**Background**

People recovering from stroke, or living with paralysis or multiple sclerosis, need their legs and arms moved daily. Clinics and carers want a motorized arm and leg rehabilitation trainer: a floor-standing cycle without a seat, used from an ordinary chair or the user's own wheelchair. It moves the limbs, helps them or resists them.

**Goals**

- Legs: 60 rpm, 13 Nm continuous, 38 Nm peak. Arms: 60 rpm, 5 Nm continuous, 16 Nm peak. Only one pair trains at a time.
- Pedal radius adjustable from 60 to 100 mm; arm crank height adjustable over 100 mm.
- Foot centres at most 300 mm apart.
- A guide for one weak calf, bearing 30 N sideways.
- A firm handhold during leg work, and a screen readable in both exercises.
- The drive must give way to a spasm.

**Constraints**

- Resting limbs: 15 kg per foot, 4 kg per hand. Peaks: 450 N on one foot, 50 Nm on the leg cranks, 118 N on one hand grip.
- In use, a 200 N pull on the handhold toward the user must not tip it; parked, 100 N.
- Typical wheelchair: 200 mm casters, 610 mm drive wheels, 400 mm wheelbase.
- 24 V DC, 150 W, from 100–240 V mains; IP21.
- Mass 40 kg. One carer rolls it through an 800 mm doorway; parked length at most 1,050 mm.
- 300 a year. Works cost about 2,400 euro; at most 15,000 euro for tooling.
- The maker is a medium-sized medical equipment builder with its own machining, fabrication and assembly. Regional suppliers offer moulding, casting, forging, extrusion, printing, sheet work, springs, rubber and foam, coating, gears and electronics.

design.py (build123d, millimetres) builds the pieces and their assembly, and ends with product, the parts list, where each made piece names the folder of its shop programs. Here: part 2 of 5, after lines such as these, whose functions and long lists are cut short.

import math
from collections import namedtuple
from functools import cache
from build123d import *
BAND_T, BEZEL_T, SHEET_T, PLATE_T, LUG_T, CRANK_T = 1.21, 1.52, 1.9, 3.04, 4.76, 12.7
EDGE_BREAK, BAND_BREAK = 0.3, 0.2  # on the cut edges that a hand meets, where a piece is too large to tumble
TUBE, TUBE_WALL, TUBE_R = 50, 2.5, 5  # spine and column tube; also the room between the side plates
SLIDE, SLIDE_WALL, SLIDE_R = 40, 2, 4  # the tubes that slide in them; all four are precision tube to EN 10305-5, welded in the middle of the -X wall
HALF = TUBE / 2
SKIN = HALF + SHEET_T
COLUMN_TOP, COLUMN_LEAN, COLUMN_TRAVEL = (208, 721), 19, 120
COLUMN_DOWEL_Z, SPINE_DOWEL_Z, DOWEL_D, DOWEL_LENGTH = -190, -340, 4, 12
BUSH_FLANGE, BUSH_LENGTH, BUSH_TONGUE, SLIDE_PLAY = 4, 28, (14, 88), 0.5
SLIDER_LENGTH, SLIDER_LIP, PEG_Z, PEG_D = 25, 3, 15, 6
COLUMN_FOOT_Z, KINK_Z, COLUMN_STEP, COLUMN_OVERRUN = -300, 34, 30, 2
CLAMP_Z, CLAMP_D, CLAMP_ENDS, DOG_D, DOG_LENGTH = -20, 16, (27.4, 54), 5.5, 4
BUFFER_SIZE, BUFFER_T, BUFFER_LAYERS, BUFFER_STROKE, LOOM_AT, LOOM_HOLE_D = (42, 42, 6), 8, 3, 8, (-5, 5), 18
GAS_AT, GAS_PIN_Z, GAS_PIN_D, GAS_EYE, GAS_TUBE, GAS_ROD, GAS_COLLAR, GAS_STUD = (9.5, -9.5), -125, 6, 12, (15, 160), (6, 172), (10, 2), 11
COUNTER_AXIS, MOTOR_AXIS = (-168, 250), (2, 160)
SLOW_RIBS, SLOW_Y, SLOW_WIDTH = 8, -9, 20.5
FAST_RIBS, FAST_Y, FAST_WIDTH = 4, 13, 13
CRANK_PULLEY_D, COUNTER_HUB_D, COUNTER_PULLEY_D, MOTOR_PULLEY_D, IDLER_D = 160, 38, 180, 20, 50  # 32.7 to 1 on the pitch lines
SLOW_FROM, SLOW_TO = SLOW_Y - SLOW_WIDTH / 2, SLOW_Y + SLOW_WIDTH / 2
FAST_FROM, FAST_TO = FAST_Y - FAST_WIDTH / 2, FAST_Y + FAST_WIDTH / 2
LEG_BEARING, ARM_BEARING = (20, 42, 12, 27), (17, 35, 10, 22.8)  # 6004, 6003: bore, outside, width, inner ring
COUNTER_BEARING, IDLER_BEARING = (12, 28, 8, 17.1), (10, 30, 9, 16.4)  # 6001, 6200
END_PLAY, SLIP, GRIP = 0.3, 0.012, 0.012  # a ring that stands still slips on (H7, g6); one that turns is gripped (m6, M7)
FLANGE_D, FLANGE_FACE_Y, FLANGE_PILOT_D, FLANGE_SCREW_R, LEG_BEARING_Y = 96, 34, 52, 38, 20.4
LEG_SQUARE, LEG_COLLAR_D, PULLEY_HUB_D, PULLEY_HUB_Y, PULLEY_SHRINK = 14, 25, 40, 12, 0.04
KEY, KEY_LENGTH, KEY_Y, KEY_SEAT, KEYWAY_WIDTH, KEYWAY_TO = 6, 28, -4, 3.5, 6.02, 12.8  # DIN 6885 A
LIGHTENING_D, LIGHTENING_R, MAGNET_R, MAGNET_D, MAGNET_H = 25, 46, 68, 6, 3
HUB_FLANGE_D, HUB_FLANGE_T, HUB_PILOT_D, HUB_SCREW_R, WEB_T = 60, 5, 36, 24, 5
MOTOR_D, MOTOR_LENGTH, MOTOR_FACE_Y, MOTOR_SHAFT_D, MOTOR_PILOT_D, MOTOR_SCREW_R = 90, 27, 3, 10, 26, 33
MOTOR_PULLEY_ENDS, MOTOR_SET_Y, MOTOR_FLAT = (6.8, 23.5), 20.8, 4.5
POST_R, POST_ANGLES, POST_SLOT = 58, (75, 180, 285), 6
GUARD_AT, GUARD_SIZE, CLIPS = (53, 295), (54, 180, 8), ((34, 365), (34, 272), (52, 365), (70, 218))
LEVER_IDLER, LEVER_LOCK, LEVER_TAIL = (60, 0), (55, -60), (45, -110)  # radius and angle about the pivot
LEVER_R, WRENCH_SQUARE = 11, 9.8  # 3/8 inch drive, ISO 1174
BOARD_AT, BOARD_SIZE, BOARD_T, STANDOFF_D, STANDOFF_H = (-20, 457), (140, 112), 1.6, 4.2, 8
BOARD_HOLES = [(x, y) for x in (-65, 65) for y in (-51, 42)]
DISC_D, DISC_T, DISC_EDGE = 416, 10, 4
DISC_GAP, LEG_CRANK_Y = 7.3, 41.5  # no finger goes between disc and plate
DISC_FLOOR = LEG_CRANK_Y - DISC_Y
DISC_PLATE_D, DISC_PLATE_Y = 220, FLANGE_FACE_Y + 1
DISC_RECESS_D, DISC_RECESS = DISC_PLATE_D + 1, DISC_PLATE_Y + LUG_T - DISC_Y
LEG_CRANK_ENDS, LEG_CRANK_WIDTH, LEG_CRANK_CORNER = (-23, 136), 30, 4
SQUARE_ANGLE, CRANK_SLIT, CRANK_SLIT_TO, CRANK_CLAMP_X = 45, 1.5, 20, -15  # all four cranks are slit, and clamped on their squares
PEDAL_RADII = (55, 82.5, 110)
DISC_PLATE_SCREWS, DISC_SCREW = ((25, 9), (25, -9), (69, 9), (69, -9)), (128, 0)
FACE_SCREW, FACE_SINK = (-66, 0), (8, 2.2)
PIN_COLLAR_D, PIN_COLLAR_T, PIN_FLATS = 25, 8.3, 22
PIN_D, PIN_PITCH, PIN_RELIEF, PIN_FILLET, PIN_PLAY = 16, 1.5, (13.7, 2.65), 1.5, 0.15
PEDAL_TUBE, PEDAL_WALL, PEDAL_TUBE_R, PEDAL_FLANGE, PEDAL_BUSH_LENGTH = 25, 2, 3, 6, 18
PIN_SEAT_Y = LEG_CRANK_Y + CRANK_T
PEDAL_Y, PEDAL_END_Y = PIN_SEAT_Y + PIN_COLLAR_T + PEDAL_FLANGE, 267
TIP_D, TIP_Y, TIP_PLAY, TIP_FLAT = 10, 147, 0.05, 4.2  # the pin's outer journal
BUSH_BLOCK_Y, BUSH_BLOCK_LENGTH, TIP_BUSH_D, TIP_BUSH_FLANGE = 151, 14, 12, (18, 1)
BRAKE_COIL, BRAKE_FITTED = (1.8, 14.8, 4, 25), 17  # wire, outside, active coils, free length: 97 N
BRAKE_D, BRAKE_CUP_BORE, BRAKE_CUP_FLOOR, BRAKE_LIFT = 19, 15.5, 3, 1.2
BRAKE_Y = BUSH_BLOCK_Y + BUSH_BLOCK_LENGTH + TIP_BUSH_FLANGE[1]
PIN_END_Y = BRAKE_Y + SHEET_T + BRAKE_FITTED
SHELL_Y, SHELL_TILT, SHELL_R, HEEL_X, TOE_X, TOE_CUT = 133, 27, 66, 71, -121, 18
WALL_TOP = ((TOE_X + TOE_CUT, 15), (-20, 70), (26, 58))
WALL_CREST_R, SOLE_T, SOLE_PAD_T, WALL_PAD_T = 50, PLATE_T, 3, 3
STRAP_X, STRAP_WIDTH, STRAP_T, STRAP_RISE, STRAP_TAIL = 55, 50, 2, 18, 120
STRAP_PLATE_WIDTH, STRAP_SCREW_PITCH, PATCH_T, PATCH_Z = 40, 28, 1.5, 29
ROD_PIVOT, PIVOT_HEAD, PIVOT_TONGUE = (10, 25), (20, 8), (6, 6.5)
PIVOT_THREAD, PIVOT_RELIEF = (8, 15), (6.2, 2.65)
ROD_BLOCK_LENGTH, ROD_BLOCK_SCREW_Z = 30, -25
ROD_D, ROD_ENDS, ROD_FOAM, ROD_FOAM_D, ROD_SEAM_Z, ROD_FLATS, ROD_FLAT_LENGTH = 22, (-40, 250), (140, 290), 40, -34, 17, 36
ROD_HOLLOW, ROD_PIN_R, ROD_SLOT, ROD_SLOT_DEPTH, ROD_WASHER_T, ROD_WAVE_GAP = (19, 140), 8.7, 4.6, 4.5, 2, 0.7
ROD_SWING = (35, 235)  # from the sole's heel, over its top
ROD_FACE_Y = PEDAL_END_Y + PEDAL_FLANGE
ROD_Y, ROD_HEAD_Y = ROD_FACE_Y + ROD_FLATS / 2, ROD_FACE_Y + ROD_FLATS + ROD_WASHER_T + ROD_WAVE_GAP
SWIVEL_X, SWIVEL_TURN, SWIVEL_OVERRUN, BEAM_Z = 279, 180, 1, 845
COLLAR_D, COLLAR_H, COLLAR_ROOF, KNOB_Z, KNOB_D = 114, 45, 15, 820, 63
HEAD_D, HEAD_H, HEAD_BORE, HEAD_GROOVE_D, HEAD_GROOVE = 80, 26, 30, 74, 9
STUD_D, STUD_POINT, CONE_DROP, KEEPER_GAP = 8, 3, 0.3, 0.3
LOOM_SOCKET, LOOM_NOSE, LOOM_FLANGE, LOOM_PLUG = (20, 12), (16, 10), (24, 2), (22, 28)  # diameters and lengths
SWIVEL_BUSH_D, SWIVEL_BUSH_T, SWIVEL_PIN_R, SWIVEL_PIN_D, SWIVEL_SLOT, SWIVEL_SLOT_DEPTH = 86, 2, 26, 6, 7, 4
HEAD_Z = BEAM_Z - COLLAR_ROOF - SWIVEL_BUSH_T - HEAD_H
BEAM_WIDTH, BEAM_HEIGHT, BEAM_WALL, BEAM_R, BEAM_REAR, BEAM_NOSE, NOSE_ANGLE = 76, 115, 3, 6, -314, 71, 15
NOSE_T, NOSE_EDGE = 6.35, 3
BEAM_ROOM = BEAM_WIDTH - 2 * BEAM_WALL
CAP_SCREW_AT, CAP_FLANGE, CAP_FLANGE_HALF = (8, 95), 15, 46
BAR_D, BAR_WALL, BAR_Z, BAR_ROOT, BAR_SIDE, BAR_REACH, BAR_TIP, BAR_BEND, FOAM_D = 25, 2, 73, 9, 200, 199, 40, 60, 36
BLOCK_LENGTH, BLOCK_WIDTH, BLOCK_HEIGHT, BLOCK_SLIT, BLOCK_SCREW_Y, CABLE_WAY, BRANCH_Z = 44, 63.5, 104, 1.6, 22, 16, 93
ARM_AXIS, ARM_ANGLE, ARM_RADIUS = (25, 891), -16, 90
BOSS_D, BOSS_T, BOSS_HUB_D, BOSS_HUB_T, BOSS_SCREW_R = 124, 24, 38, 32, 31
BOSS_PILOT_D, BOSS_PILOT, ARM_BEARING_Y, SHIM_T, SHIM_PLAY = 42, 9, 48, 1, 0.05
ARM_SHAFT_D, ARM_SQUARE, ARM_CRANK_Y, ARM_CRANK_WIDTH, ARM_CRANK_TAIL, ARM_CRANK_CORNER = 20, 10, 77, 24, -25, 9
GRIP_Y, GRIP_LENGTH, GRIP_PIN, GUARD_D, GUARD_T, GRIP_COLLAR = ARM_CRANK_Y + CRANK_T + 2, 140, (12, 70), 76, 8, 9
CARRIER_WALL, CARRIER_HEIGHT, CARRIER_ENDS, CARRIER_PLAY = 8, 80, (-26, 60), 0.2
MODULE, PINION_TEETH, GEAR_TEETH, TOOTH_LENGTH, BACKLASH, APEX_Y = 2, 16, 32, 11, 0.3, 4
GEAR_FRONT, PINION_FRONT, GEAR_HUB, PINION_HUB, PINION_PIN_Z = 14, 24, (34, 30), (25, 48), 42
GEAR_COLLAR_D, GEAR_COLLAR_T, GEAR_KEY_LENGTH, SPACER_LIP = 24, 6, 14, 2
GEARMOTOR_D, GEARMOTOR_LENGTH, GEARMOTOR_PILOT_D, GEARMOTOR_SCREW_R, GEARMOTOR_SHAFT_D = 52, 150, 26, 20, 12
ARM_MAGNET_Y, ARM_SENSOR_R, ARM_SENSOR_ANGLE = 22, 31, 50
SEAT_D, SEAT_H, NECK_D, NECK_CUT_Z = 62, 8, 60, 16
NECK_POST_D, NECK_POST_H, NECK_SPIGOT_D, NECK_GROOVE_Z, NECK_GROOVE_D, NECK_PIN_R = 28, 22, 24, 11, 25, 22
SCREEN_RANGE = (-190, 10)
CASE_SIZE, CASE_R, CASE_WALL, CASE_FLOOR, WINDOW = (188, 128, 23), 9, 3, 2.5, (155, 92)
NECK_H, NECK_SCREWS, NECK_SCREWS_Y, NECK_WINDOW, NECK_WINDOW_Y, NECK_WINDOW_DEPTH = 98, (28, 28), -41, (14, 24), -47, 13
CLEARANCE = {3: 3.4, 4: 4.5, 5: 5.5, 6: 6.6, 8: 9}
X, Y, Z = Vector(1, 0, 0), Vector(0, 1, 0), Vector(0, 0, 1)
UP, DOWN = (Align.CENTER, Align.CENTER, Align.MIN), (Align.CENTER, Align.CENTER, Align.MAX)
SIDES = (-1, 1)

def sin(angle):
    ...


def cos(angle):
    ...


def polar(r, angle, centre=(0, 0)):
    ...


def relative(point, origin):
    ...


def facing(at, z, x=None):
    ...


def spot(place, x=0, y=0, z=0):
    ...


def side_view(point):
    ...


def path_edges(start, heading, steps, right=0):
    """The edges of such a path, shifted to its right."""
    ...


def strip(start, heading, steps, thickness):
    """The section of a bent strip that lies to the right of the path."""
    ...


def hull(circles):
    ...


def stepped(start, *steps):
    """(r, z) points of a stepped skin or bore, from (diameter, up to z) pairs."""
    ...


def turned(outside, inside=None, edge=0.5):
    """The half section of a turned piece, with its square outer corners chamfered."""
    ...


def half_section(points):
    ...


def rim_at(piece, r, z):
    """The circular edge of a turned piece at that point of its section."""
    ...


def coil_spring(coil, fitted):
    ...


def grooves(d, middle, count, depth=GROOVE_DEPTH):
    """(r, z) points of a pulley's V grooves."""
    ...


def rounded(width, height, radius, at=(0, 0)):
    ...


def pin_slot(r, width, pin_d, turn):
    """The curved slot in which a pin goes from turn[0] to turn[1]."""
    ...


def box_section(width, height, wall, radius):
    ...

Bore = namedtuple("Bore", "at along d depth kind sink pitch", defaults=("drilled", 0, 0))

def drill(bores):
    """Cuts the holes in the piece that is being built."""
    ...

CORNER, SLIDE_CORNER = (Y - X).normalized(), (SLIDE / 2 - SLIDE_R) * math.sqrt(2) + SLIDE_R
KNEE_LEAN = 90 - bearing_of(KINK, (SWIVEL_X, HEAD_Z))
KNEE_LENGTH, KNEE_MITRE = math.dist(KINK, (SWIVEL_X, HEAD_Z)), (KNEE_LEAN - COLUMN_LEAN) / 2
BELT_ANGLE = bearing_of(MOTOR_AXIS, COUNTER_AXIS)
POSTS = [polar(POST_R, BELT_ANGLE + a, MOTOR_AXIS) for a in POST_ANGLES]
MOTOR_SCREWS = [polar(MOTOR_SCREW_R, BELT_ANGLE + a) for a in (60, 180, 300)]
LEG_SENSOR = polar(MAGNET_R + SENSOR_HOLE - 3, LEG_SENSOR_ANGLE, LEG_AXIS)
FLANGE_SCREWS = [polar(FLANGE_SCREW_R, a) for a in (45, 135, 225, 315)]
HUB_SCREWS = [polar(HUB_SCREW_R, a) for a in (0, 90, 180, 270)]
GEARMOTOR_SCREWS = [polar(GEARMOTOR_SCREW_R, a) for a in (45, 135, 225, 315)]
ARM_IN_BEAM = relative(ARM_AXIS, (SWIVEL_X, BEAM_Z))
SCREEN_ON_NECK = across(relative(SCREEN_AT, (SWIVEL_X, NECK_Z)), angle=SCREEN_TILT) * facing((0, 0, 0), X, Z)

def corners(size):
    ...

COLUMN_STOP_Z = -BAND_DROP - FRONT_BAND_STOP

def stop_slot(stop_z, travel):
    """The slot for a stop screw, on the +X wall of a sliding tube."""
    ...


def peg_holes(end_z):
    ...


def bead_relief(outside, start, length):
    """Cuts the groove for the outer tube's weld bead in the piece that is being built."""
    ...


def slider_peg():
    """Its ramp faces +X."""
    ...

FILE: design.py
def make_slider():
    outside, inside = TUBE - 2 * TUBE_WALL - SLIDE_PLAY, SLIDE + 0.3
    with BuildPart() as piece:
        with BuildSketch(Plane.XY.offset(-SLIDER_LIP)):
            RectangleRounded(outside, outside, TUBE_R - TUBE_WALL + 0.5)
            RectangleRounded(SLIDE - 2 * SLIDE_WALL - 1, SLIDE - 2 * SLIDE_WALL - 1, SLIDE_R, mode=Mode.SUBTRACT)
        extrude(amount=SLIDER_LIP + SLIDER_LENGTH)
        chamfer(piece.edges().group_by(Axis.Z)[0], 0.8)
        with BuildSketch():
            RectangleRounded(inside, inside, SLIDE_R)
        extrude(amount=SLIDER_LENGTH, mode=Mode.SUBTRACT)
        # One corner is open to pass the column's clamp boss
        for start, z in ((22, 0), (CLAMP_ENDS[0] - 0.4, -SLIDER_LIP)):
            with Locations(facing(CORNER * start + Z * z, Z, CORNER)):
                Box(HALF, 10, SLIDER_LIP + SLIDER_LENGTH, align=(Align.MIN, Align.CENTER, Align.MIN), mode=Mode.SUBTRACT)
        bead_relief(outside, -SLIDER_LIP, SLIDER_LIP + SLIDER_LENGTH)
        # Two walls spring out, and their pegs snap into the tube
        add([slider_peg().moved(facing((0, s * inside / 2, PEG_Z), -s * Y, Z)) for s in SIDES])
    return piece.part


def mitre(z, angle):
    """The saw's plane through the tube's axis at z, rising toward +X by that angle."""
    return Plane((0, 0, z), z_dir=(-sin(angle), 0, cos(angle)))


# The knob's dog stands in one of these holes, and its shoulder presses the column into the opposite corner
INDEX_BORES = [Bore(CORNER * SLIDE_CORNER + Z * (CLAMP_Z - rise), -CORNER, DOG_D + 0.3, 5, "flat") for rise in range(0, COLUMN_TRAVEL + 1, COLUMN_STEP)]
GAS_PIN_BORES = [Bore((GAS_AT[0], s * SLIDE / 2, GAS_PIN_Z), -s * Y, GAS_PIN_D, SLIDE_WALL) for s in SIDES]


def column_slot():
    """Its upper end stays off the screw while the buffer gives."""
    return stop_slot(COLUMN_STOP_Z + BUFFER_STROKE, BUFFER_STROKE + COLUMN_TRAVEL + COLUMN_OVERRUN)


def make_inner_column():
    with BuildPart() as piece:
        extrude(Plane.XY.offset(COLUMN_FOOT_Z) * box_section(SLIDE, SLIDE, SLIDE_WALL, SLIDE_R), KINK_Z + SLIDE - COLUMN_FOOT_Z)
        split(bisect_by=mitre(KINK_Z, -KNEE_MITRE), keep=Keep.BOTTOM)
        # The slot and the holes
        extrude(column_slot(), -SLIDE_WALL, mode=Mode.SUBTRACT)
        drill([*peg_holes(COLUMN_FOOT_Z), *GAS_PIN_BORES, *INDEX_BORES])
    return piece.part


def make_column_knee():
    with BuildPart() as piece:
        extrude(box_section(SLIDE, SLIDE, SLIDE_WALL, SLIDE_R), KNEE_LENGTH + SLIDE, both=True)
        split(bisect_by=mitre(0, KNEE_MITRE), keep=Keep.TOP)
        split(bisect_by=mitre(KNEE_LENGTH, KNEE_LEAN), keep=Keep.BOTTOM)
    return piece.part


# ================================================================ Leg drive; the turned pieces' z is the machine's y
LEG_LIP_Y = LEG_BEARING_Y + LEG_BEARING[2] + END_PLAY / 2
FLANGE_SECTION = turned(stepped(LEG_BEARING_Y, (FLANGE_PILOT_D, SKIN), (FLANGE_D, FLANGE_FACE_Y)),
                        stepped(LEG_BEARING_Y, (LEG_BEARING[1] + SLIP, LEG_LIP_Y), (LEG_BEARING[1] - 6, FLANGE_FACE_Y)))
FLANGE_BORES = [Bore((*p, FLANGE_FACE_Y), -Z, 5, FLANGE_FACE_Y - SKIN, "tapped") for p in FLANGE_SCREWS]


def make_bearing_flange():
    with BuildPart() as piece:
        revolve(half_section(FLANGE_SECTION), Axis.Z)
        drill(FLANGE_BORES)
    return piece.part


def square_end(square, start, length):
    """Mills a square on the end of the shaft that is being built."""
    with BuildSketch(Plane.XY.offset(start)) as waste:
        Circle(square)
        Rectangle(square, square, rotation=SQUARE_ANGLE, mode=Mode.SUBTRACT)
    extrude(waste.sketch, length, mode=Mode.SUBTRACT)


LEG_SHAFT_END = LEG_CRANK_Y + CRANK_T - 0.7
LEG_SQUARE_D, SQUARE_PLAY = 19, 0.06
LEG_SHAFT_SECTION = turned(stepped(-LEG_SHAFT_END, (LEG_SQUARE_D, -LEG_CRANK_Y), (LEG_BEARING[0] + GRIP, PULLEY_HUB_Y), (LEG_COLLAR_D, LEG_BEARING_Y),
                                   (LEG_BEARING[0] + GRIP, LEG_CRANK_Y), (LEG_SQUARE_D, LEG_SHAFT_END)))
LEG_SHAFT_BORES = [Bore((0, 0, s * LEG_SHAFT_END), -s * Z, 6, 15, "blind") for s in SIDES]


def key_seat(shaft_d, y, length):
    with BuildSketch(Plane((shaft_d / 2 - KEY_SEAT, 0, y), x_dir=Z, z_dir=X)) as seat:
        SlotOverall(length + 0.2, KEY)
    return seat.sketch


def make_leg_shaft():
    with BuildPart() as piece:
        revolve(half_section(LEG_SHAFT_SECTION), Axis.Z)
        for side in SIDES:
            square_end(LEG_SQUARE - SQUARE_PLAY, side * LEG_CRANK_Y, side * CRANK_T)
        extrude(key_seat(LEG_BEARING[0], KEY_Y, KEY_LENGTH), KEY_SEAT + 1, mode=Mode.SUBTRACT)
        drill(LEG_SHAFT_BORES)
    return piece.part


CRANK_PULLEY_SECTION = turned([*stepped(-LEG_BEARING_Y, (LEG_COLLAR_D + 1, SLOW_FROM)), (CRANK_PULLEY_D / 2, SLOW_FROM), *grooves(CRANK_PULLEY_D, SLOW_Y, SLOW_RIBS),
                               (CRANK_PULLEY_D / 2, SLOW_TO), *stepped(SLOW_TO, (PULLEY_HUB_D, PULLEY_HUB_Y))], stepped(-LEG_BEARING_Y, (LEG_BEARING[0] + GRIP - PULLEY_SHRINK, PULLEY_HUB_Y)))
CRANK_PULLEY_BORES = [Bore((*polar(LIGHTENING_R, a), SLOW_TO), -Z, LIGHTENING_D, SLOW_WIDTH) for a in range(30, 360, 60)]
PULLEY_MAGNET = Bore((MAGNET_R, 0, SLOW_TO), -Z, MAGNET_D + 0.1, MAGNET_H, "flat")


def make_crank_pulley():
    """It is shrunk on at 150 C, so that its key doesn't work when the torque turns round."""
    with BuildPart() as piece:
        revolve(half_section(CRANK_PULLEY_SECTION), Axis.Z)
        drill([*CRANK_PULLEY_BORES, PULLEY_MAGNET])
        Box(KEYWAY_TO, KEYWAY_WIDTH, TUBE, align=(Align.MIN, Align.CENTER, Align.CENTER), mode=Mode.SUBTRACT)
    return piece.part


COUNTER_CLIP_Y = FAST_TO + END_PLAY
COUNTER_AXLE_SECTION = turned(stepped(-HALF, (16, SLOW_FROM), (COUNTER_BEARING[0] - SLIP, COUNTER_CLIP_Y), (9, COUNTER_CLIP_Y + 1.3), (COUNTER_BEARING[0] - SLIP, HALF)), edge=0.3)
COUNTER_AXLE_BORES = [Bore((0, 0, s * HALF), -s * Z, 6, 9, "blind") for s in SIDES]


def make_counter_axle():
    with BuildPart() as piece:
        revolve(half_section(COUNTER_AXLE_SECTION), Axis.Z)
        drill(COUNTER_AXLE_BORES)
    return piece.part


HUB_FLANGE_Y = FAST_FROM - HUB_FLANGE_T
COUNTER_HUB_SECTION = turned([(COUNTER_HUB_D / 2, SLOW_FROM), *grooves(COUNTER_HUB_D, SLOW_Y, SLOW_RIBS), (COUNTER_HUB_D / 2, HUB_FLANGE_Y),
                              *stepped(HUB_FLANGE_Y, (HUB_FLANGE_D, FAST_FROM), (HUB_PILOT_D - 0.03, FAST_TO))],
                             stepped(SLOW_FROM, (COUNTER_BEARING[1] - GRIP, SLOW_FROM + COUNTER_BEARING[2]), (24, FAST_TO - COUNTER_BEARING[2]), (COUNTER_BEARING[1] - GRIP, FAST_TO)))
COUNTER_HUB_BORES = [Bore((*p, FAST_FROM), -Z, 4, HUB_FLANGE_T, "tapped") for p in HUB_SCREWS]


def make_counter_hub():
    with BuildPart() as piece:
        revolve(half_section(COUNTER_HUB_SECTION), Axis.Z)
        drill(COUNTER_HUB_BORES)
    return piece.part


COUNTER_PULLEY_SECTION = turned([(COUNTER_PULLEY_D / 2, FAST_FROM), *grooves(COUNTER_PULLEY_D, FAST_Y, FAST_RIBS), (COUNTER_PULLEY_D / 2, FAST_TO)],
                                stepped(FAST_FROM, (HUB_PILOT_D, FAST_FROM + WEB_T), (COUNTER_PULLEY_D - 14, FAST_TO)))
COUNTER_PULLEY_BORES = [Bore((*p, FAST_FROM + WEB_T), -Z, CLEARANCE[4], WEB_T) for p in HUB_SCREWS]


def make_counter_pulley():
    with BuildPart() as piece:
        revolve(half_section(COUNTER_PULLEY_SECTION), Axis.Z)
        drill(COUNTER_PULLEY_BORES)
    return piece.part


MOTOR_PULLEY_SECTION = turned([(MOTOR_PULLEY_D / 2, MOTOR_PULLEY_ENDS[0]), *grooves(MOTOR_PULLEY_D, FAST_Y, FAST_RIBS), (MOTOR_PULLEY_D / 2, MOTOR_PULLEY_ENDS[1])],
                              stepped(MOTOR_PULLEY_ENDS[0], (MOTOR_SHAFT_D + 0.02, MOTOR_PULLEY_ENDS[1])), edge=0.3)
MOTOR_PULLEY_BORES = [Bore((MOTOR_PULLEY_D / 2, 0, MOTOR_SET_Y), -X, 3, 6.5, "tapped")]


def make_motor_pulley():
    with BuildPart() as piece:
        revolve(half_section(MOTOR_PULLEY_SECTION), Axis.Z)
        drill(MOTOR_PULLEY_BORES)
    return piece.part


def motor_plate_flat():
    posts, sensor = [relative(p, MOTOR_AXIS) for p in POSTS], relative(LEG_SENSOR, MOTOR_AXIS)
    with BuildSketch() as plate:
        add(hull([(posts[0], 12), (posts[1], 12), (sensor, 7), (polar(MOTOR_SCREW_R, BELT_ANGLE), 14)]))
        # This arm keeps the cables off the crank pulley
        with Locations(relative(GUARD_AT, MOTOR_AXIS)):
            RectangleRounded(*GUARD_SIZE)
        Circle(MOTOR_PILOT_D / 2 + 0.15, mode=Mode.SUBTRACT)
        with Locations(*MOTOR_SCREWS):
            Circle(CLEARANCE[5] / 2, mode=Mode.SUBTRACT)
        with Locations(*posts):
            SlotCenterToCenter(POST_SLOT, CLEARANCE[5] + 0.3, rotation=BELT_ANGLE, mode=Mode.SUBTRACT)
    return plate.sketch


MOTOR_PLATE_BORES = [Bore((*relative(LEG_SENSOR, MOTOR_AXIS), PLATE_T), -Z, CLEARANCE[3], PLATE_T, sink=6.8)]


def make_motor_plate():
    with BuildPart() as piece:
        extrude(motor_plate_flat(), PLATE_T, dir=Z)
        drill(MOTOR_PLATE_BORES)
    return piece.part


LEVER_BORES = [Bore((*polar(*at), LUG_T), -Z, d, LUG_T, "tapped") for d, at in ((6, (0, 0)), (6, LEVER_LOCK), (10, LEVER_IDLER))]


def idler_lever_flat():
    """A wrench in its square draws the run-in belt to 400 N, at which the free span sounds 220 Hz; then both screws are tightened."""
    with BuildSketch() as lever:
        add(hull([(polar(*at), LEVER_R) for at in ((0, 0), LEVER_TAIL, LEVER_LOCK, LEVER_IDLER)]))
        with Locations(polar(*LEVER_TAIL)):
            Rectangle(WRENCH_SQUARE, WRENCH_SQUARE, rotation=LEVER_TAIL[1], mode=Mode.SUBTRACT)
    return lever.sketch


def make_idler_lever():
    with BuildPart() as piece:
        extrude(idler_lever_flat(), LUG_T, dir=Z)
        drill(LEVER_BORES)
    return piece.part


IDLER_STACK = 2 * IDLER_BEARING[2]
IDLER_ROLLER_SECTION = turned(stepped(-1, (IDLER_D, SLOW_WIDTH - 1)), stepped(-1, (IDLER_BEARING[1] - 3, 0), (IDLER_BEARING[1] - GRIP, SLOW_WIDTH - 1)))


def make_idler_roller():
    with BuildPart() as piece:
        revolve(half_section(IDLER_ROLLER_SECTION), Axis.Z)
    return piece.part


def make_motor_board():
    with BuildPart() as piece:
        with BuildSketch():
            Rectangle(*BOARD_SIZE)
            with Locations(*BOARD_HOLES):
                Circle(1.6, mode=Mode.SUBTRACT)
        extrude(amount=BOARD_T)
    return piece.part


# ================================================================ Cranks, discs and foot shells
def leg_crank_flat(play=0):
    with BuildSketch() as crank:
        with Locations((sum(LEG_CRANK_ENDS) / 2, 0)):
            RectangleRounded(LEG_CRANK_ENDS[1] - LEG_CRANK_ENDS[0] + play, LEG_CRANK_WIDTH + play, LEG_CRANK_CORNER + play / 2)
    return crank.sketch


def clamp_bores(width, d, sink):
    """For the screw that draws a crank's slit shut; sink is its counterbore's diameter and depth."""
    return [Bore((CRANK_CLAMP_X, -width / 2, CRANK_T / 2), Y, CLEARANCE[d], width / 2), Bore((CRANK_CLAMP_X, -width / 2, CRANK_T / 2), Y, *sink, "flat"),
            Bore((CRANK_CLAMP_X, width / 2, CRANK_T / 2), -Y, d, width / 2, "tapped")]


def slit_square(square, tail):
    with BuildSketch() as seat:
        Rectangle(square, square, rotation=SQUARE_ANGLE)
        with Locations((CRANK_SLIT_TO, 0)):
            Rectangle(CRANK_SLIT_TO - tail, CRANK_SLIT, align=(Align.MAX, Align.CENTER))
    return seat.sketch


LEG_CLAMP_SINK = (10.5, 6)
LEG_CRANK_BORES = [*(Bore((r, 0, CRANK_T), -Z, PIN_D, CRANK_T, "tapped", pitch=PIN_PITCH) for r in PEDAL_RADII),
                   *(Bore((*p, CRANK_T), -Z, 4, CRANK_T, "tapped") for p in (*DISC_PLATE_SCREWS, DISC_SCREW)), *clamp_bores(LEG_CRANK_WIDTH, 6, LEG_CLAMP_SINK)]


def make_leg_crank():
    with BuildPart() as piece:
        extrude(leg_crank_flat(), CRANK_T)
        extrude(slit_square(LEG_SQUARE, LEG_CRANK_ENDS[0]), CRANK_T, dir=Z, mode=Mode.SUBTRACT)
        drill(LEG_CRANK_BORES)
    return piece.part


DISC_POCKET_PLAY, DISC_HUB_D = 1, 22
DISC_BORES = [*(Bore((*p, DISC_FLOOR), -Z, CLEARANCE[4], DISC_FLOOR) for p in (*DISC_PLATE_SCREWS, DISC_SCREW)), Bore((*FACE_SCREW, DISC_T), -Z, CLEARANCE[4], DISC_T)]
DISC_SINK = Bore((*FACE_SCREW, DISC_T), -Z, *FACE_SINK, "flat")


def make_crank_disc():
    with BuildPart() as piece:
        Cylinder(DISC_D / 2, DISC_T, align=UP)
        fillet(piece.edges().filter_by(GeomType.CIRCLE), DISC_EDGE)
        extrude(Plane.XY.offset(DISC_FLOOR) * leg_crank_flat(DISC_POCKET_PLAY), DISC_T, mode=Mode.SUBTRACT)
        Cylinder(DISC_RECESS_D / 2, DISC_RECESS, align=UP, mode=Mode.SUBTRACT)
        Hole(DISC_HUB_D / 2)
        drill([*DISC_BORES, DISC_SINK])
    return piece.part


DISC_PLATE_BORES = [*(Bore((*p, 0), Z, CLEARANCE[4], LUG_T, sink=9.2) for p in DISC_PLATE_SCREWS), Bore((*FACE_SCREW, 0), Z, 4, LUG_T, "tapped")]


def disc_plate_flat():
    with BuildSketch() as plate:
        Circle(DISC_PLATE_D / 2)
        Circle(DISC_HUB_D / 2, mode=Mode.SUBTRACT)
    return plate.sketch


def make_disc_plate():
    """The disc's hub: it is screwed to the crank, and carries the disc all round the axis."""
    with BuildPart() as piece:
        extrude(disc_plate_flat(), LUG_T)
        drill(DISC_PLATE_BORES)
    return piece.part


PIN_START, PIN_THREAD_END, PIN_JOURNAL_Y = LEG_CRANK_Y + 0.3, PIN_SEAT_Y - PIN_RELIEF[1], PIN_SEAT_Y + PIN_COLLAR_T
PEDAL_PIN_SECTION = turned(stepped(PIN_START, (PIN_D, PIN_THREAD_END), (PIN_RELIEF[0], PIN_SEAT_Y), (PIN_COLLAR_D, PIN_JOURNAL_Y), (PIN_D - PIN_PLAY, TIP_Y), (TIP_D - TIP_PLAY, PIN_END_Y)))
PIN_ROOTS = (((PIN_D - PIN_PLAY) / 2, PIN_JOURNAL_Y), ((TIP_D - TIP_PLAY) / 2, TIP_Y))
PEDAL_PIN_BORES = [Bore((0, 0, PIN_END_Y), -Z, 5, 15, "blind")]
TIP_FLAT_Y = BRAKE_Y - 2


def make_pedal_pin():
    """Its collar is drawn onto the crank with 60 Nm, so that the collar and not the thread carries the bending."""
    with BuildPart() as piece:
        revolve(half_section(PEDAL_PIN_SECTION), Axis.Z)
        fillet([edge for root in PIN_ROOTS for edge in rim_at(piece, *root)], PIN_FILLET)
        with Locations(*[(s * (PIN_FLATS + PIN_D) / 2, 0, PIN_SEAT_Y) for s in SIDES]):
            Box(PIN_D, PIN_COLLAR_D, PIN_COLLAR_T, align=UP, mode=Mode.SUBTRACT)
        # The flat that turns the brake washer, and the end screw's hole
        with Locations((TIP_FLAT + TIP_D / 2, 0, TIP_FLAT_Y)):
            Box(TIP_D, TIP_D, PIN_END_Y - TIP_FLAT_Y, align=UP, mode=Mode.SUBTRACT)
        drill(PEDAL_PIN_BORES)
    return piece.part


PEDAL_LENGTH, BUSH_SCREW_Y = PEDAL_END_Y - PEDAL_Y, BUSH_BLOCK_Y + BUSH_BLOCK_LENGTH / 2
PEDAL_TUBE_BORES = [Bore((0, -PEDAL_TUBE / 2, y - PEDAL_Y), Y, CLEARANCE[4], PEDAL_WALL) for y in (BUSH_SCREW_Y, PEDAL_END_Y + ROD_BLOCK_SCREW_Z)]


def make_pedal_tube():
    """It runs in one length from the crank to the calf rod, and is welded along the sole's whole width."""
    with BuildPart() as piece:
        extrude(box_section(PEDAL_TUBE, PEDAL_TUBE, PEDAL_WALL, PEDAL_TUBE_R), PEDAL_LENGTH)
        drill(PEDAL_TUBE_BORES)
    return piece.part


PEDAL_BUSH_HEAD, PEDAL_BUSH_BODY = PEDAL_TUBE - 0.4, PEDAL_TUBE - 2 * PEDAL_WALL - 0.2
PEDAL_BUSH_BORE = Bore((0, 0, -PEDAL_FLANGE), Z, PIN_D, PEDAL_BUSH_LENGTH + PEDAL_FLANGE, "reamed", PIN_D + 2 * PIN_FILLET)


def make_pedal_bush():
    with BuildPart() as piece:
        extrude(rounded(PEDAL_BUSH_HEAD, PEDAL_BUSH_HEAD, PEDAL_TUBE_R), -PEDAL_FLANGE)
        extrude(rounded(PEDAL_BUSH_BODY, PEDAL_BUSH_BODY, PEDAL_TUBE_R), PEDAL_BUSH_LENGTH)
        drill([PEDAL_BUSH_BORE])
    return piece.part


BUSH_BLOCK_SEAT = Bore((0, 0, BUSH_BLOCK_LENGTH), -Z, TIP_BUSH_D, BUSH_BLOCK_LENGTH, "reamed", TIP_BUSH_D + 1)
BUSH_BLOCK_BORES = [Bore((0, -PEDAL_BUSH_BODY / 2, BUSH_BLOCK_LENGTH / 2), Y, 4, (PEDAL_BUSH_BODY - TIP_BUSH_D) / 2 + 0.5, "tapped")]

def make_bush_block():
    """It holds the pin's outer bush in the tube."""
    with BuildPart() as piece:
        extrude(rounded(PEDAL_BUSH_BODY, PEDAL_BUSH_BODY, PEDAL_TUBE_R), BUSH_BLOCK_LENGTH)
        drill([BUSH_BLOCK_SEAT, *BUSH_BLOCK_BORES])
    return piece.part


def brake_washer_flat():
    with BuildSketch() as hole:
        Circle(TIP_D / 2 + 0.1)
        split(bisect_by=Plane.YZ.offset(TIP_FLAT + 0.1), keep=Keep.BOTTOM)
    with BuildSketch() as washer:
        Circle(BRAKE_D / 2)
        add(hole.sketch, mode=Mode.SUBTRACT)
    return washer.sketch


def make_brake_washer():
    """The spring pinches both bushes between this washer and the pin's collar. Their 0.4 Nm hold an empty shell still on its pin, and a foot turns it."""
    with BuildPart() as piece:
        extrude(brake_washer_flat(), SHEET_T, dir=Z)
    return piece.part


def make_brake_spring():
    return coil_spring(BRAKE_COIL, BRAKE_FITTED)


BRAKE_CUP_SECTION = turned(stepped(BRAKE_LIFT - BRAKE_FITTED, (BRAKE_D, BRAKE_CUP_FLOOR)), stepped(BRAKE_LIFT - BRAKE_FITTED, (BRAKE_CUP_BORE, 0), (CLEARANCE[5], BRAKE_CUP_FLOOR)), edge=0)


def make_brake_cup():
    """It seats on the pin's end and bears the spring; its rim keeps the shell on."""
    with BuildPart() as piece:
        revolve(half_section(BRAKE_CUP_SECTION), Axis.Z)
    return piece.part


SOLE_R = SHELL_R - SHEET_T
SOLE_PAD_R = SOLE_R - 0.2
PAD_FOOT = SOLE_T + SOLE_PAD_T
STRAP_FACE = SOLE_R - WALL_PAD_T - STRAP_T
STRAP_HOLES = [s * STRAP_SCREW_PITCH / 2 for s in SIDES]
SOLE_BORES = [Bore((STRAP_X + x, 0, SOLE_T), -Z, CLEARANCE[4], SOLE_T, sink=9.2) for x in STRAP_HOLES]


def sole_flat(r=SOLE_R, notches=SIDES):
    with BuildSketch() as sole:
        with BuildLine():
            ThreePointArc((HEEL_X, -r), (HEEL_X + r, 0), (HEEL_X, r))
            Polyline((HEEL_X, r), (TOE_X + TOE_CUT, r), (TOE_X, r - TOE_CUT), (TOE_X, TOE_CUT - r), (TOE_X + TOE_CUT, -r), (HEEL_X, -r))
        make_face()
        # The strap goes down through a notch, on the side toward the disc
        with Locations(*[(STRAP_X, s * SOLE_R) for s in notches]):
            RectangleRounded(STRAP_WIDTH + 4, 2 * (SOLE_R - STRAP_FACE + 1), 1, mode=Mode.SUBTRACT)
    return sole.sketch


def make_sole():
    with BuildPart() as piece:
        extrude(sole_flat(), SOLE_T, dir=Z)
        drill(SOLE_BORES)
    return piece.part


def sole_pad_flat():
    return sole_flat(SOLE_PAD_R, SIDES[:1])


def make_sole_pad():
    with BuildPart() as piece:
        extrude(sole_pad_flat(), SOLE_PAD_T, dir=Z)
    return piece.part


STRAP_PLATE_BORES = [Bore((x, 0, PLATE_T), -Z, 4, PLATE_T, "tapped") for x in STRAP_HOLES]


def strap_plate_flat():
    return rounded(STRAP_WIDTH, STRAP_PLATE_WIDTH, 4)


def make_strap_plate():
    """It clamps the strap's whole width under the sole."""
    with BuildPart() as piece:
        extrude(strap_plate_flat(), PLATE_T)
        drill(STRAP_PLATE_BORES)
    return piece.part


def wall_side(foot, end):
    """A shell wall seen from the side, from the toe to x = end."""
    with BuildSketch() as wall:
        Polygon((WALL_TOP[0][0], foot), (end, foot), (end, WALL_TOP[-1][1]), *WALL_TOP[::-1], align=None)
        fillet(wall.vertices().filter_by(lambda v: any(abs(v.X - x) < 0.01 for x, _ in WALL_TOP[1:])), WALL_CREST_R)
    return wall.sketch


def wall_path(r):
    straight = HEEL_X - WALL_TOP[0][0]
    return (WALL_TOP[0][0], r), 0, [straight, (r, -180), straight]


def rolled_wall(r, thickness, foot):
    with BuildPart() as piece:
        extrude(strip(*wall_path(r), thickness), 2 * WALL_TOP[1][1], dir=Z)
        extrude(Plane.XZ * wall_side(foot, HEEL_X + 2 * r), 2 * r, both=True, mode=Mode.INTERSECT)
    return piece.part


def make_shell_wall():
    return rolled_wall(SHELL_R, SHEET_T, 0)


def make_wall_pad():
    return rolled_wall(SOLE_R, WALL_PAD_T, PAD_FOOT)


PIVOT_SINK = ROD_PIVOT[1] - (ROD_HEAD_Y - ROD_FACE_Y)
ROD_BLOCK_SEAT = Bore((0, 0, 0), -Z, ROD_PIVOT[0], PIVOT_SINK, "flat")
ROD_BLOCK_BORES = [Bore((0, 0, -PIVOT_SINK), -Z, PIVOT_THREAD[0], PIVOT_THREAD[1] + 2, "blind"), Bore((0, -PEDAL_BUSH_BODY / 2, ROD_BLOCK_SCREW_Z - PEDAL_FLANGE), Y, 4, PEDAL_BUSH_BODY, "tapped")]


def rod_slot():
    return pin_slot(ROD_PIN_R, ROD_SLOT, DOWEL_D, ROD_SWING)


def make_rod_block():
    """The calf rod's hinge: a wave washer presses the rod on its face, and the slot's end keeps a fallen rod off the floor."""
    with BuildPart() as piece:
        extrude(rounded(PEDAL_BUSH_HEAD, PEDAL_BUSH_HEAD, PEDAL_TUBE_R), -PEDAL_FLANGE)
        extrude(rounded(PEDAL_BUSH_BODY, PEDAL_BUSH_BODY, PEDAL_TUBE_R), -PEDAL_FLANGE - ROD_BLOCK_LENGTH)
        # The slot and the holes
        extrude(rod_slot(), ROD_SLOT_DEPTH, dir=-Z, mode=Mode.SUBTRACT)
        drill([ROD_BLOCK_SEAT, *ROD_BLOCK_BORES])
    return piece.part


ROD_PIVOT_SECTION = turned(stepped(-PIVOT_THREAD[1], (PIVOT_THREAD[0], -PIVOT_RELIEF[1]), (PIVOT_RELIEF[0], 0), (ROD_PIVOT[0] - 0.05, ROD_PIVOT[1]),
                                   (PIVOT_HEAD[0], ROD_PIVOT[1] + PIVOT_HEAD[1])), edge=0.4)
PIVOT_TOP = ROD_PIVOT[1] + PIVOT_HEAD[1]


def make_rod_pivot():
    """The fingers turn it by its tongue, so the calf rod comes off a shell that runs empty."""
    with BuildPart() as piece:
        revolve(half_section(ROD_PIVOT_SECTION), Axis.Z)
        with Locations(*[(s * (PIVOT_TONGUE[0] + PIVOT_HEAD[0]) / 2, 0, PIVOT_TOP) for s in SIDES]):
            Box(PIVOT_HEAD[0], PIVOT_HEAD[0], PIVOT_TONGUE[1], align=DOWN, mode=Mode.SUBTRACT)
    return piece.part


# The tail's cap is turned on the rod, with a groove for its seam
CALF_ROD_SECTION = turned(stepped(ROD_ENDS[0], (ROD_D, ROD_SEAM_Z), (ROD_D - 1, ROD_SEAM_Z + 0.8), (ROD_D, ROD_ENDS[1])), edge=0.8)
ROD_HOLLOW_BORE = Bore((0, 0, ROD_ENDS[1]), -Z, *ROD_HOLLOW, "pointed")
CALF_ROD_BORES = [Bore((0, ROD_FLATS / 2, z), -Y, d, ROD_FLATS, "reamed") for z, d in ((0, ROD_PIVOT[0] + 0.03), (ROD_PIN_R, DOWEL_D - 0.02))]


def rod_flat(side):
    return facing((0, side * ROD_FLATS / 2, 0), side * Y, Z) * rounded(ROD_FLAT_LENGTH, 2 * ROD_D, 8)


def make_calf_rod():
    with BuildPart() as piece:
        revolve(half_section(CALF_ROD_SECTION), Axis.Z)
        for side in SIDES:
            extrude(rod_flat(side), ROD_D / 2, mode=Mode.SUBTRACT)
        drill([ROD_HOLLOW_BORE, *CALF_ROD_BORES])
    return piece.part


# ================================================================ Swivel
HEAD_GROOVE_Z = KNOB_Z - HEAD_Z
SWIVEL_HEAD_SECTION = turned(stepped(0, (HEAD_D - 0.1, HEAD_GROOVE_Z - HEAD_GROOVE / 2), (HEAD_GROOVE_D, HEAD_GROOVE_Z + HEAD_GROOVE / 2), (HEAD_D - 0.1, HEAD_H)),
                             stepped(0, (HEAD_BORE, HEAD_H)), edge=0.8)
SWIVEL_RANGE = (-SWIVEL_OVERRUN, SWIVEL_TURN + SWIVEL_OVERRUN)
# The knobs' points find these cones at both ends of the turn; the cones lie a little low, so the points draw the collar down on the head
HEAD_CONE_D = STUD_D + HEAD_D - HEAD_GROOVE_D
HEAD_BORES = [Bore((0, s * HEAD_D / 2, HEAD_GROOVE_Z - CONE_DROP), -s * Y, 3, HEAD_CONE_D / 2, "pointed", HEAD_CONE_D) for s in SIDES]


def head_slot():
    return pin_slot(SWIVEL_PIN_R, SWIVEL_SLOT, SWIVEL_PIN_D, SWIVEL_RANGE)


def make_swivel_head():
    with BuildPart() as piece:
        revolve(half_section(SWIVEL_HEAD_SECTION), Axis.Z)
        extrude(Plane.XY.offset(HEAD_H) * head_slot(), SWIVEL_SLOT_DEPTH, dir=-Z, mode=Mode.SUBTRACT)
        drill(HEAD_BORES)
    return piece.part


SWIVEL_BUSH_SECTION = turned(stepped(0, (SWIVEL_BUSH_D + 0.08, HEAD_H + SWIVEL_BUSH_T)), stepped(0, (HEAD_D + 0.2, HEAD_H), (HEAD_D - 14, HEAD_H + SWIVEL_BUSH_T)))
STUD_WAYS = (-Y, Y, -X)  # the knobs, and a fixed screw whose tip rides in the groove and keeps the arm unit on
SWIVEL_BUSH_BORES = [Bore(out * (SWIVEL_BUSH_D / 2 + 0.1) + Z * HEAD_GROOVE_Z, -out, CLEARANCE[STUD_D], 4) for out in STUD_WAYS]


def make_swivel_bush():
    with BuildPart() as piece:
        revolve(half_section(SWIVEL_BUSH_SECTION), Axis.Z)
        drill(SWIVEL_BUSH_BORES)
    return piece.part


COLLAR_SECTION = turned(stepped(-COLLAR_H, (COLLAR_D, 0)), stepped(-COLLAR_H, (SWIVEL_BUSH_D, -COLLAR_ROOF), (LOOM_SOCKET[0], 0)), edge=1)
LOOM_THREAD = Bore((0, 0, 0), -Z, LOOM_SOCKET[0], COLLAR_ROOF, "tapped", pitch=1)
COLLAR_SINK = 8.5
COLLAR_BORES = [*(Bore((0, s * BLOCK_SCREW_Y, -COLLAR_ROOF), Z, *hole) for hole in ((CLEARANCE[8], COLLAR_ROOF), (14.5, COLLAR_SINK, "flat")) for s in SIDES),
                Bore((SWIVEL_PIN_R, 0, -COLLAR_ROOF), Z, SWIVEL_PIN_D - 0.02, COLLAR_ROOF, "reamed")]
KNOB_BORES = [Bore(out * COLLAR_D / 2 + Z * (KNOB_Z - BEAM_Z), -out, STUD_D, (COLLAR_D - SWIVEL_BUSH_D) / 2 + 0.2, "tapped") for out in STUD_WAYS]


def make_collar():
    with BuildPart() as piece:
        revolve(half_section(COLLAR_SECTION), Axis.Z)
        drill([*COLLAR_BORES, *KNOB_BORES])
    return piece.part


# ================================================================ Arm unit
def beam_side_bores(side):
    x, z = ARM_IN_BEAM
    holes = [(x, z, BOSS_PILOT_D + 0.5), (0, BAR_Z, BAR_D + 0.5), (BEAM_REAR + CAP_SCREW_AT[0], CAP_SCREW_AT[1], CLEARANCE[4]),
             *((x, z + s * BOSS_SCREW_R, CLEARANCE[5] + 0.5) for s in SIDES)]
    return [Bore((x, side * BEAM_WIDTH / 2, z), -side * Y, d, BEAM_WALL) for x, z, d in holes]


BEAM_TOP_BORES = [Bore((0, 0, BEAM_HEIGHT), -Z, NECK_SPIGOT_D + 0.5, BEAM_WALL)]
BEAM_FLOOR_BORES = [Bore((0, y, 0), Z, d, BEAM_WALL) for y, d in ((0, CABLE_WAY + 4), (-BLOCK_SCREW_Y, CLEARANCE[8]), (BLOCK_SCREW_Y, CLEARANCE[8]))]
NOSE = Plane((BEAM_NOSE, 0, BEAM_HEIGHT / 2), x_dir=Y, z_dir=(cos(NOSE_ANGLE), 0, -sin(NOSE_ANGLE)))


def make_beam():
    with BuildPart() as piece:
        extrude(Plane((BEAM_REAR, 0, BEAM_HEIGHT / 2), x_dir=Y, z_dir=X) * box_section(BEAM_WIDTH, BEAM_HEIGHT, BEAM_WALL, BEAM_R), BEAM_NOSE + BEAM_HEIGHT - BEAM_REAR)
        split(bisect_by=NOSE, keep=Keep.BOTTOM)
        chamfer(piece.faces().sort_by(Axis.X)[0].edges(), EDGE_BREAK)
        fillet(piece.faces().sort_by(Axis.X)[-1].outer_wire().edges(), EDGE_BREAK)
        drill([*beam_side_bores(-1), *beam_side_bores(1), *BEAM_TOP_BORES, *BEAM_FLOOR_BORES])
    return piece.part


def nose_flat():
    with BuildSketch() as nose:
        RectangleRounded(BEAM_WIDTH - 0.4, round(BEAM_HEIGHT / cos(NOSE_ANGLE)) - 1, BEAM_R)
    return nose.sketch


def make_beam_nose():
    with BuildPart() as piece:
        extrude(nose_flat(), NOSE_T)
        fillet(piece.edges().group_by(Axis.Z)[-1], NOSE_EDGE)
    return piece.part


CAP_SIZE, CAP_CORNER, CLINCH_D = (BEAM_ROOM - 0.2, BEAM_HEIGHT - 2 * BEAM_WALL - 0.6), 3.5, 5.4
CAP_SECTION = [CAP_FLANGE - 2 * SHEET_T, (2 * SHEET_T, -90), CAP_SIZE[0] - 4 * SHEET_T, (2 * SHEET_T, -90), CAP_FLANGE - 2 * SHEET_T]
BEAM_CAP_BORES = [Bore((s * CAP_SIZE[0] / 2, CAP_SCREW_AT[1] - BEAM_HEIGHT / 2, -CAP_SCREW_AT[0]), -s * X, CLINCH_D, SHEET_T) for s in SIDES]


def cap_face():
    """The part of the beam's cap that stays flat, with the reliefs beside the bends."""
    with BuildSketch() as face:
        RectangleRounded(*CAP_SIZE, CAP_CORNER)
        with Locations(*[(s * CAP_SIZE[0] / 2, 0) for s in SIDES]):
            Rectangle(4 * SHEET_T, 2 * CAP_FLANGE_HALF, mode=Mode.SUBTRACT)
        with Locations(*corners((CAP_SIZE[0], 2 * CAP_FLANGE_HALF + SHEET_T))):
            SlotOverall(6 * SHEET_T, SHEET_T, mode=Mode.SUBTRACT)
    return face.sketch


def make_beam_cap():
    with BuildPart() as piece:
        extrude(cap_face(), SHEET_T, dir=-Z)
        extrude(Plane.XZ * strip((-CAP_SIZE[0] / 2, -CAP_FLANGE), 90, CAP_SECTION, SHEET_T), CAP_FLANGE_HALF, both=True)
        drill(BEAM_CAP_BORES)
    return piece.part


BLOCK_BORE_Z = BAR_Z - BEAM_WALL
BLOCK_BAR_BORE = Bore((0, BLOCK_WIDTH / 2, BLOCK_BORE_Z), -Y, BAR_D + 0.1, BLOCK_WIDTH)
BLOCK_BRANCH = Bore((-BLOCK_LENGTH / 2, 0, BRANCH_Z), X, CABLE_WAY, BLOCK_LENGTH / 2)
BLOCK_BORES = [Bore((0, 0, 0), Z, CABLE_WAY + 1, BLOCK_HEIGHT), *(Bore((0, s * BLOCK_SCREW_Y, 0), Z, CLEARANCE[8], BLOCK_BORE_Z) for s in SIDES),
               *(Bore((0, s * BLOCK_SCREW_Y, BLOCK_HEIGHT), -Z, 8, BLOCK_HEIGHT - BLOCK_BORE_Z - BAR_D / 2 + 1, "tapped") for s in SIDES)]


def make_handlebar_block():
    with BuildPart() as piece:
        Box(BLOCK_LENGTH, BLOCK_WIDTH, BLOCK_HEIGHT, align=UP)
        drill([BLOCK_BAR_BORE, BLOCK_BRANCH, *BLOCK_BORES])
        with Locations((BLOCK_LENGTH / 2, 0, BLOCK_BORE_Z)):
            Box(BLOCK_LENGTH, BLOCK_WIDTH, BLOCK_SLIT, mode=Mode.SUBTRACT)
    return piece.part


def bar_path(root):
    return [BAR_SIDE - BAR_BEND - root, (BAR_BEND, -90), BAR_REACH - 2 * BAR_BEND, (BAR_BEND, -90), BAR_SIDE - BAR_BEND - BAR_TIP]


def bent_tube(root, outside, inside):
    with BuildPart() as piece:
        with BuildSketch(Plane((0, root, 0), z_dir=Y)):
            Circle(outside / 2)
            Circle(inside / 2, mode=Mode.SUBTRACT)
        sweep(path=Wire(path_edges((0, root), 90, bar_path(root))))
    return piece.part


BAR_HOLE_D = 8.4


def make_handlebar():
    with BuildPart() as piece:
        add(bent_tube(BAR_ROOT, BAR_D, BAR_D - 2 * BAR_WALL))
        drill([Bore((0, BLOCK_SCREW_Y, BAR_D / 2), -Z, BAR_HOLE_D, BAR_D)])
    return piece.part


CARRIER_STOCK, CARRIER_WIDTH = BEAM_ROOM, BEAM_ROOM - CARRIER_PLAY  # its legs are faced to suit each lot of beam tube
CARRIER_SEAT = Bore((0, CARRIER_WIDTH / 2, 0), -Y, BOSS_PILOT_D, CARRIER_WIDTH, "reamed")
CARRIER_MOTOR_SEAT = Bore((CARRIER_ENDS[1], APEX_Y, 0), -X, GEARMOTOR_PILOT_D + 0.03, CARRIER_WALL, "reamed")
CARRIER_BORES = [*(Bore((0, s * CARRIER_WIDTH / 2, k * BOSS_SCREW_R), -s * Y, 5, CARRIER_WALL, "tapped") for s in SIDES for k in SIDES),
                 *(Bore((CARRIER_ENDS[1], APEX_Y + y, z), -X, CLEARANCE[5], CARRIER_WALL) for y, z in GEARMOTOR_SCREWS),
                 Bore((ARM_SENSOR_R * cos(ARM_SENSOR_ANGLE), CARRIER_WIDTH / 2, ARM_SENSOR_R * sin(ARM_SENSOR_ANGLE)), -Y, CLEARANCE[3], CARRIER_WALL, sink=6.8)]


def make_gear_carrier():
    with BuildPart() as piece:
        with BuildSketch():
            with Locations((CARRIER_ENDS[0], 0)):
                Rectangle(CARRIER_ENDS[1] - CARRIER_ENDS[0], CARRIER_WIDTH, align=(Align.MIN, Align.CENTER))
                Rectangle(CARRIER_ENDS[1] - CARRIER_ENDS[0] - CARRIER_WALL, CARRIER_STOCK - 2 * CARRIER_WALL, align=(Align.MIN, Align.CENTER), mode=Mode.SUBTRACT)
        extrude(amount=CARRIER_HEIGHT / 2, both=True)
        drill([CARRIER_SEAT, CARRIER_MOTOR_SEAT, *CARRIER_BORES])
    return piece.part


BOSS_SEAT_Z, BOSS_FLAT, BOSS_SINK = ARM_BEARING_Y - BEAM_WIDTH / 2, ARM_IN_BEAM[1], 6
BOSS_SECTION = turned(stepped(-BOSS_PILOT, (BOSS_PILOT_D - 0.04, 0), (BOSS_D, BOSS_T), (BOSS_HUB_D, BOSS_HUB_T)),
                      stepped(-BOSS_PILOT, (ARM_BEARING[1] + 1, BOSS_SEAT_Z - 1), (ARM_BEARING[1] + SLIP, BOSS_SEAT_Z + ARM_BEARING[2] + SHIM_T + SHIM_PLAY),
                              (ARM_BEARING[1] - 5, BOSS_T - 1), (ARM_BEARING[0] + 1, BOSS_HUB_T)), edge=0.8)
BOSS_BORES = [Bore((s * BOSS_SCREW_R, 0, BOSS_T), -Z, *hole) for hole in ((CLEARANCE[5], BOSS_T), (9.5, BOSS_SINK, "flat")) for s in SIDES]


def make_crank_boss():
    with BuildPart() as piece:
        revolve(half_section(BOSS_SECTION), Axis.Z)
        split(bisect_by=Plane.YZ.offset(BOSS_FLAT), keep=Keep.BOTTOM)
        drill(BOSS_BORES)
    return piece.part


# The bevel gear is keyed, and lies between the shaft's collar and a spacer that stands on the left bearing
ARM_SHAFT_END, ARM_SQUARE_D, GEAR_FRONT_Y, GEAR_BACK_Y = ARM_CRANK_Y + CRANK_T, 13.6, APEX_Y - GEAR_FRONT, APEX_Y - GEAR_HUB[1]
GEAR_KEY_Y = (GEAR_FRONT_Y + GEAR_BACK_Y) / 2
ARM_SHAFT_SECTION = turned(stepped(-ARM_SHAFT_END, (ARM_SQUARE_D, -ARM_CRANK_Y), (ARM_BEARING[0] + GRIP, SPACER_LIP + 0.5 - ARM_BEARING_Y), (ARM_SHAFT_D, GEAR_FRONT_Y),
                                   (GEAR_COLLAR_D, GEAR_FRONT_Y + GEAR_COLLAR_T), (ARM_SHAFT_D, ARM_BEARING_Y), (ARM_BEARING[0] + GRIP, ARM_CRANK_Y), (ARM_SQUARE_D, ARM_SHAFT_END)))
GEAR_SPACER_SECTION = turned(stepped(-ARM_BEARING_Y, (GEAR_COLLAR_D, GEAR_BACK_Y)),
                             stepped(-ARM_BEARING_Y, (ARM_BEARING[0] + 0.3, SPACER_LIP - ARM_BEARING_Y), (ARM_SHAFT_D + 0.1, GEAR_BACK_Y)), edge=0.3)
PINION_PIN_D = 4
ARM_SHAFT_MAGNET = Bore((ARM_SHAFT_D / 2, 0, ARM_MAGNET_Y), -X, MAGNET_D + 0.1, MAGNET_H + 0.5, "flat")


def make_arm_shaft():
    with BuildPart() as piece:
        revolve(half_section(ARM_SHAFT_SECTION), Axis.Z)
        for side in SIDES:
            square_end(ARM_SQUARE - SQUARE_PLAY, side * ARM_CRANK_Y, side * CRANK_T)
        extrude(key_seat(ARM_SHAFT_D, GEAR_KEY_Y, GEAR_KEY_LENGTH), KEY_SEAT + 1, mode=Mode.SUBTRACT)
        drill([ARM_SHAFT_MAGNET])
    return piece.part


def make_gear_spacer():
    with BuildPart() as piece:
        revolve(half_section(GEAR_SPACER_SECTION), Axis.Z)
    return piece.part


def arm_crank_flat():
    r = ARM_CRANK_WIDTH / 2
    with BuildSketch() as crank:
        with BuildLine():
            ThreePointArc((ARM_RADIUS, -r), (ARM_RADIUS + r, 0), (ARM_RADIUS, r))
            FilletPolyline((ARM_RADIUS, r), (ARM_CRANK_TAIL, r), (ARM_CRANK_TAIL, -r), (ARM_RADIUS, -r), radius=ARM_CRANK_CORNER)
        make_face()
    return crank.sketch


ARM_CLAMP_SINK = (9.2, 5)
ARM_CRANK_BORES = [Bore((ARM_RADIUS, 0, CRANK_T), -Z, 10, CRANK_T, "tapped"), *clamp_bores(ARM_CRANK_WIDTH, 5, ARM_CLAMP_SINK)]


def make_arm_crank():
    with BuildPart() as piece:
        extrude(arm_crank_flat(), CRANK_T, dir=Z)
        extrude(slit_square(ARM_SQUARE, ARM_CRANK_TAIL), CRANK_T, dir=Z, mode=Mode.SUBTRACT)
        drill(ARM_CRANK_BORES)
    return piece.part


GRIP_PLAY, GUARD_SEAT_D = 0.2, 22
GRIP_CORE_SECTION = turned([(GUARD_SEAT_D / 2 - 0.4, GRIP_PLAY), *stepped(1.2, (GUARD_SEAT_D + 0.08, GRIP_COLLAR + GUARD_T), (BAR_D, GRIP_LENGTH))],
                           stepped(GRIP_PLAY, (GRIP_PIN[0] + 0.1, GRIP_PIN[1] - GRIP_PLAY), (BAR_D - 2 * BAR_WALL, GRIP_LENGTH)), edge=0)
GRIP_GUARD_SECTION = turned(stepped(1 - GRIP_COLLAR, (BAR_D + 4, 0), (GUARD_D, GUARD_T)), stepped(1 - GRIP_COLLAR, (GUARD_SEAT_D, GUARD_T)), edge=1.2)


def make_grip_core():
    """The guard's seat is knurled."""
    with BuildPart() as piece:
        revolve(half_section(GRIP_CORE_SECTION), Axis.Z)
    return piece.part


def make_grip_guard():
    with BuildPart() as piece:
        revolve(half_section(GRIP_GUARD_SECTION), Axis.Z)
    return piece.part


# ================================================================ Screen
NECK_PIN_D = 4
NECK_POST_SECTION = turned(stepped(-SEAT_H - BEAM_WALL, (NECK_SPIGOT_D, -SEAT_H), (SEAT_D, 0), (NECK_POST_D, NECK_GROOVE_Z - 3.15), (NECK_GROOVE_D, NECK_GROOVE_Z + 3.15),
                                   (NECK_POST_D, NECK_POST_H)), stepped(-SEAT_H - BEAM_WALL, (CABLE_WAY, NECK_POST_H)), edge=0.7)
NECK_POST_BORES = [Bore((NECK_PIN_R, 0, 0), -Z, NECK_PIN_D - 0.02, SEAT_H, "reamed")]


def make_neck_post():
    with BuildPart() as piece:
        revolve(half_section(NECK_POST_SECTION), Axis.Z)
        drill(NECK_POST_BORES)
    return piece.part


NECK_SCREW_PLACES = [(x, y + NECK_SCREWS_Y) for x, y in corners(NECK_SCREWS)]
CABLE_WINDOW = (*NECK_WINDOW, 5.5, (0, NECK_WINDOW_Y))
NECK_BACK = SCREEN_ON_NECK * Pos(0, 0, -CASE_SIZE[2])
NECK_CHIN = side_view(spot(NECK_BACK, y=-CASE_SIZE[1] / 2 - 2))
NECK_MOUTH, NECK_ELBOW = Vector(-4, 0, NECK_POST_H - 4), spot(NECK_BACK, 0, NECK_WINDOW_Y - 6, -8)
NECK_SECTION = turned(stepped(0, (NECK_D, NECK_H)), [*stepped(0, (NECK_POST_D + 0.15, NECK_POST_H + 1)), (0, NECK_POST_H + 1), (0, NECK_H)], edge=0.8)
INSERT_D, INSERT_LENGTH, NECK_SLOT, NECK_SLOT_DEPTH = 7, 8, 4.8, 4.6
NECK_SCREW_BORES = [Bore(spot(NECK_BACK, *p), spot(NECK_BACK, z=-1) - spot(NECK_BACK), 2.7, 8.5) for p in NECK_SCREW_PLACES]
NECK_BORES = [*(Bore((-NECK_D / 2, 0, NECK_GROOVE_Z), X, d, depth) for d, depth in ((6.4, NECK_D / 2), (INSERT_D, INSERT_LENGTH + 2))),
              Bore(NECK_MOUTH, (NECK_ELBOW - NECK_MOUTH).normalized(), 11, (NECK_ELBOW - NECK_MOUTH).length - 2)]


def neck_slot():
    return pin_slot(NECK_PIN_R, NECK_SLOT, NECK_PIN_D, (-SCREEN_RANGE[1], -SCREEN_RANGE[0]))


def make_neck():
    r, crown = NECK_D / 2, side_view(spot(NECK_BACK))
    with BuildPart() as piece:
        revolve(half_section(NECK_SECTION), Axis.Z)
        with BuildSketch(Plane.XZ):
            Polygon((r, NECK_CUT_Z), (r + 1, NECK_CUT_Z), (r + 1, crown[1]), crown, NECK_CHIN, align=None)
        extrude(amount=r, both=True, mode=Mode.SUBTRACT)
        # The stop slot, the screws' holes and the cable's way
        extrude(neck_slot(), NECK_SLOT_DEPTH, dir=Z, mode=Mode.SUBTRACT)
        extrude(NECK_BACK * rounded(*CABLE_WINDOW), -NECK_WINDOW_DEPTH, mode=Mode.SUBTRACT)
        drill([*NECK_SCREW_BORES, *NECK_BORES])
    return piece.part
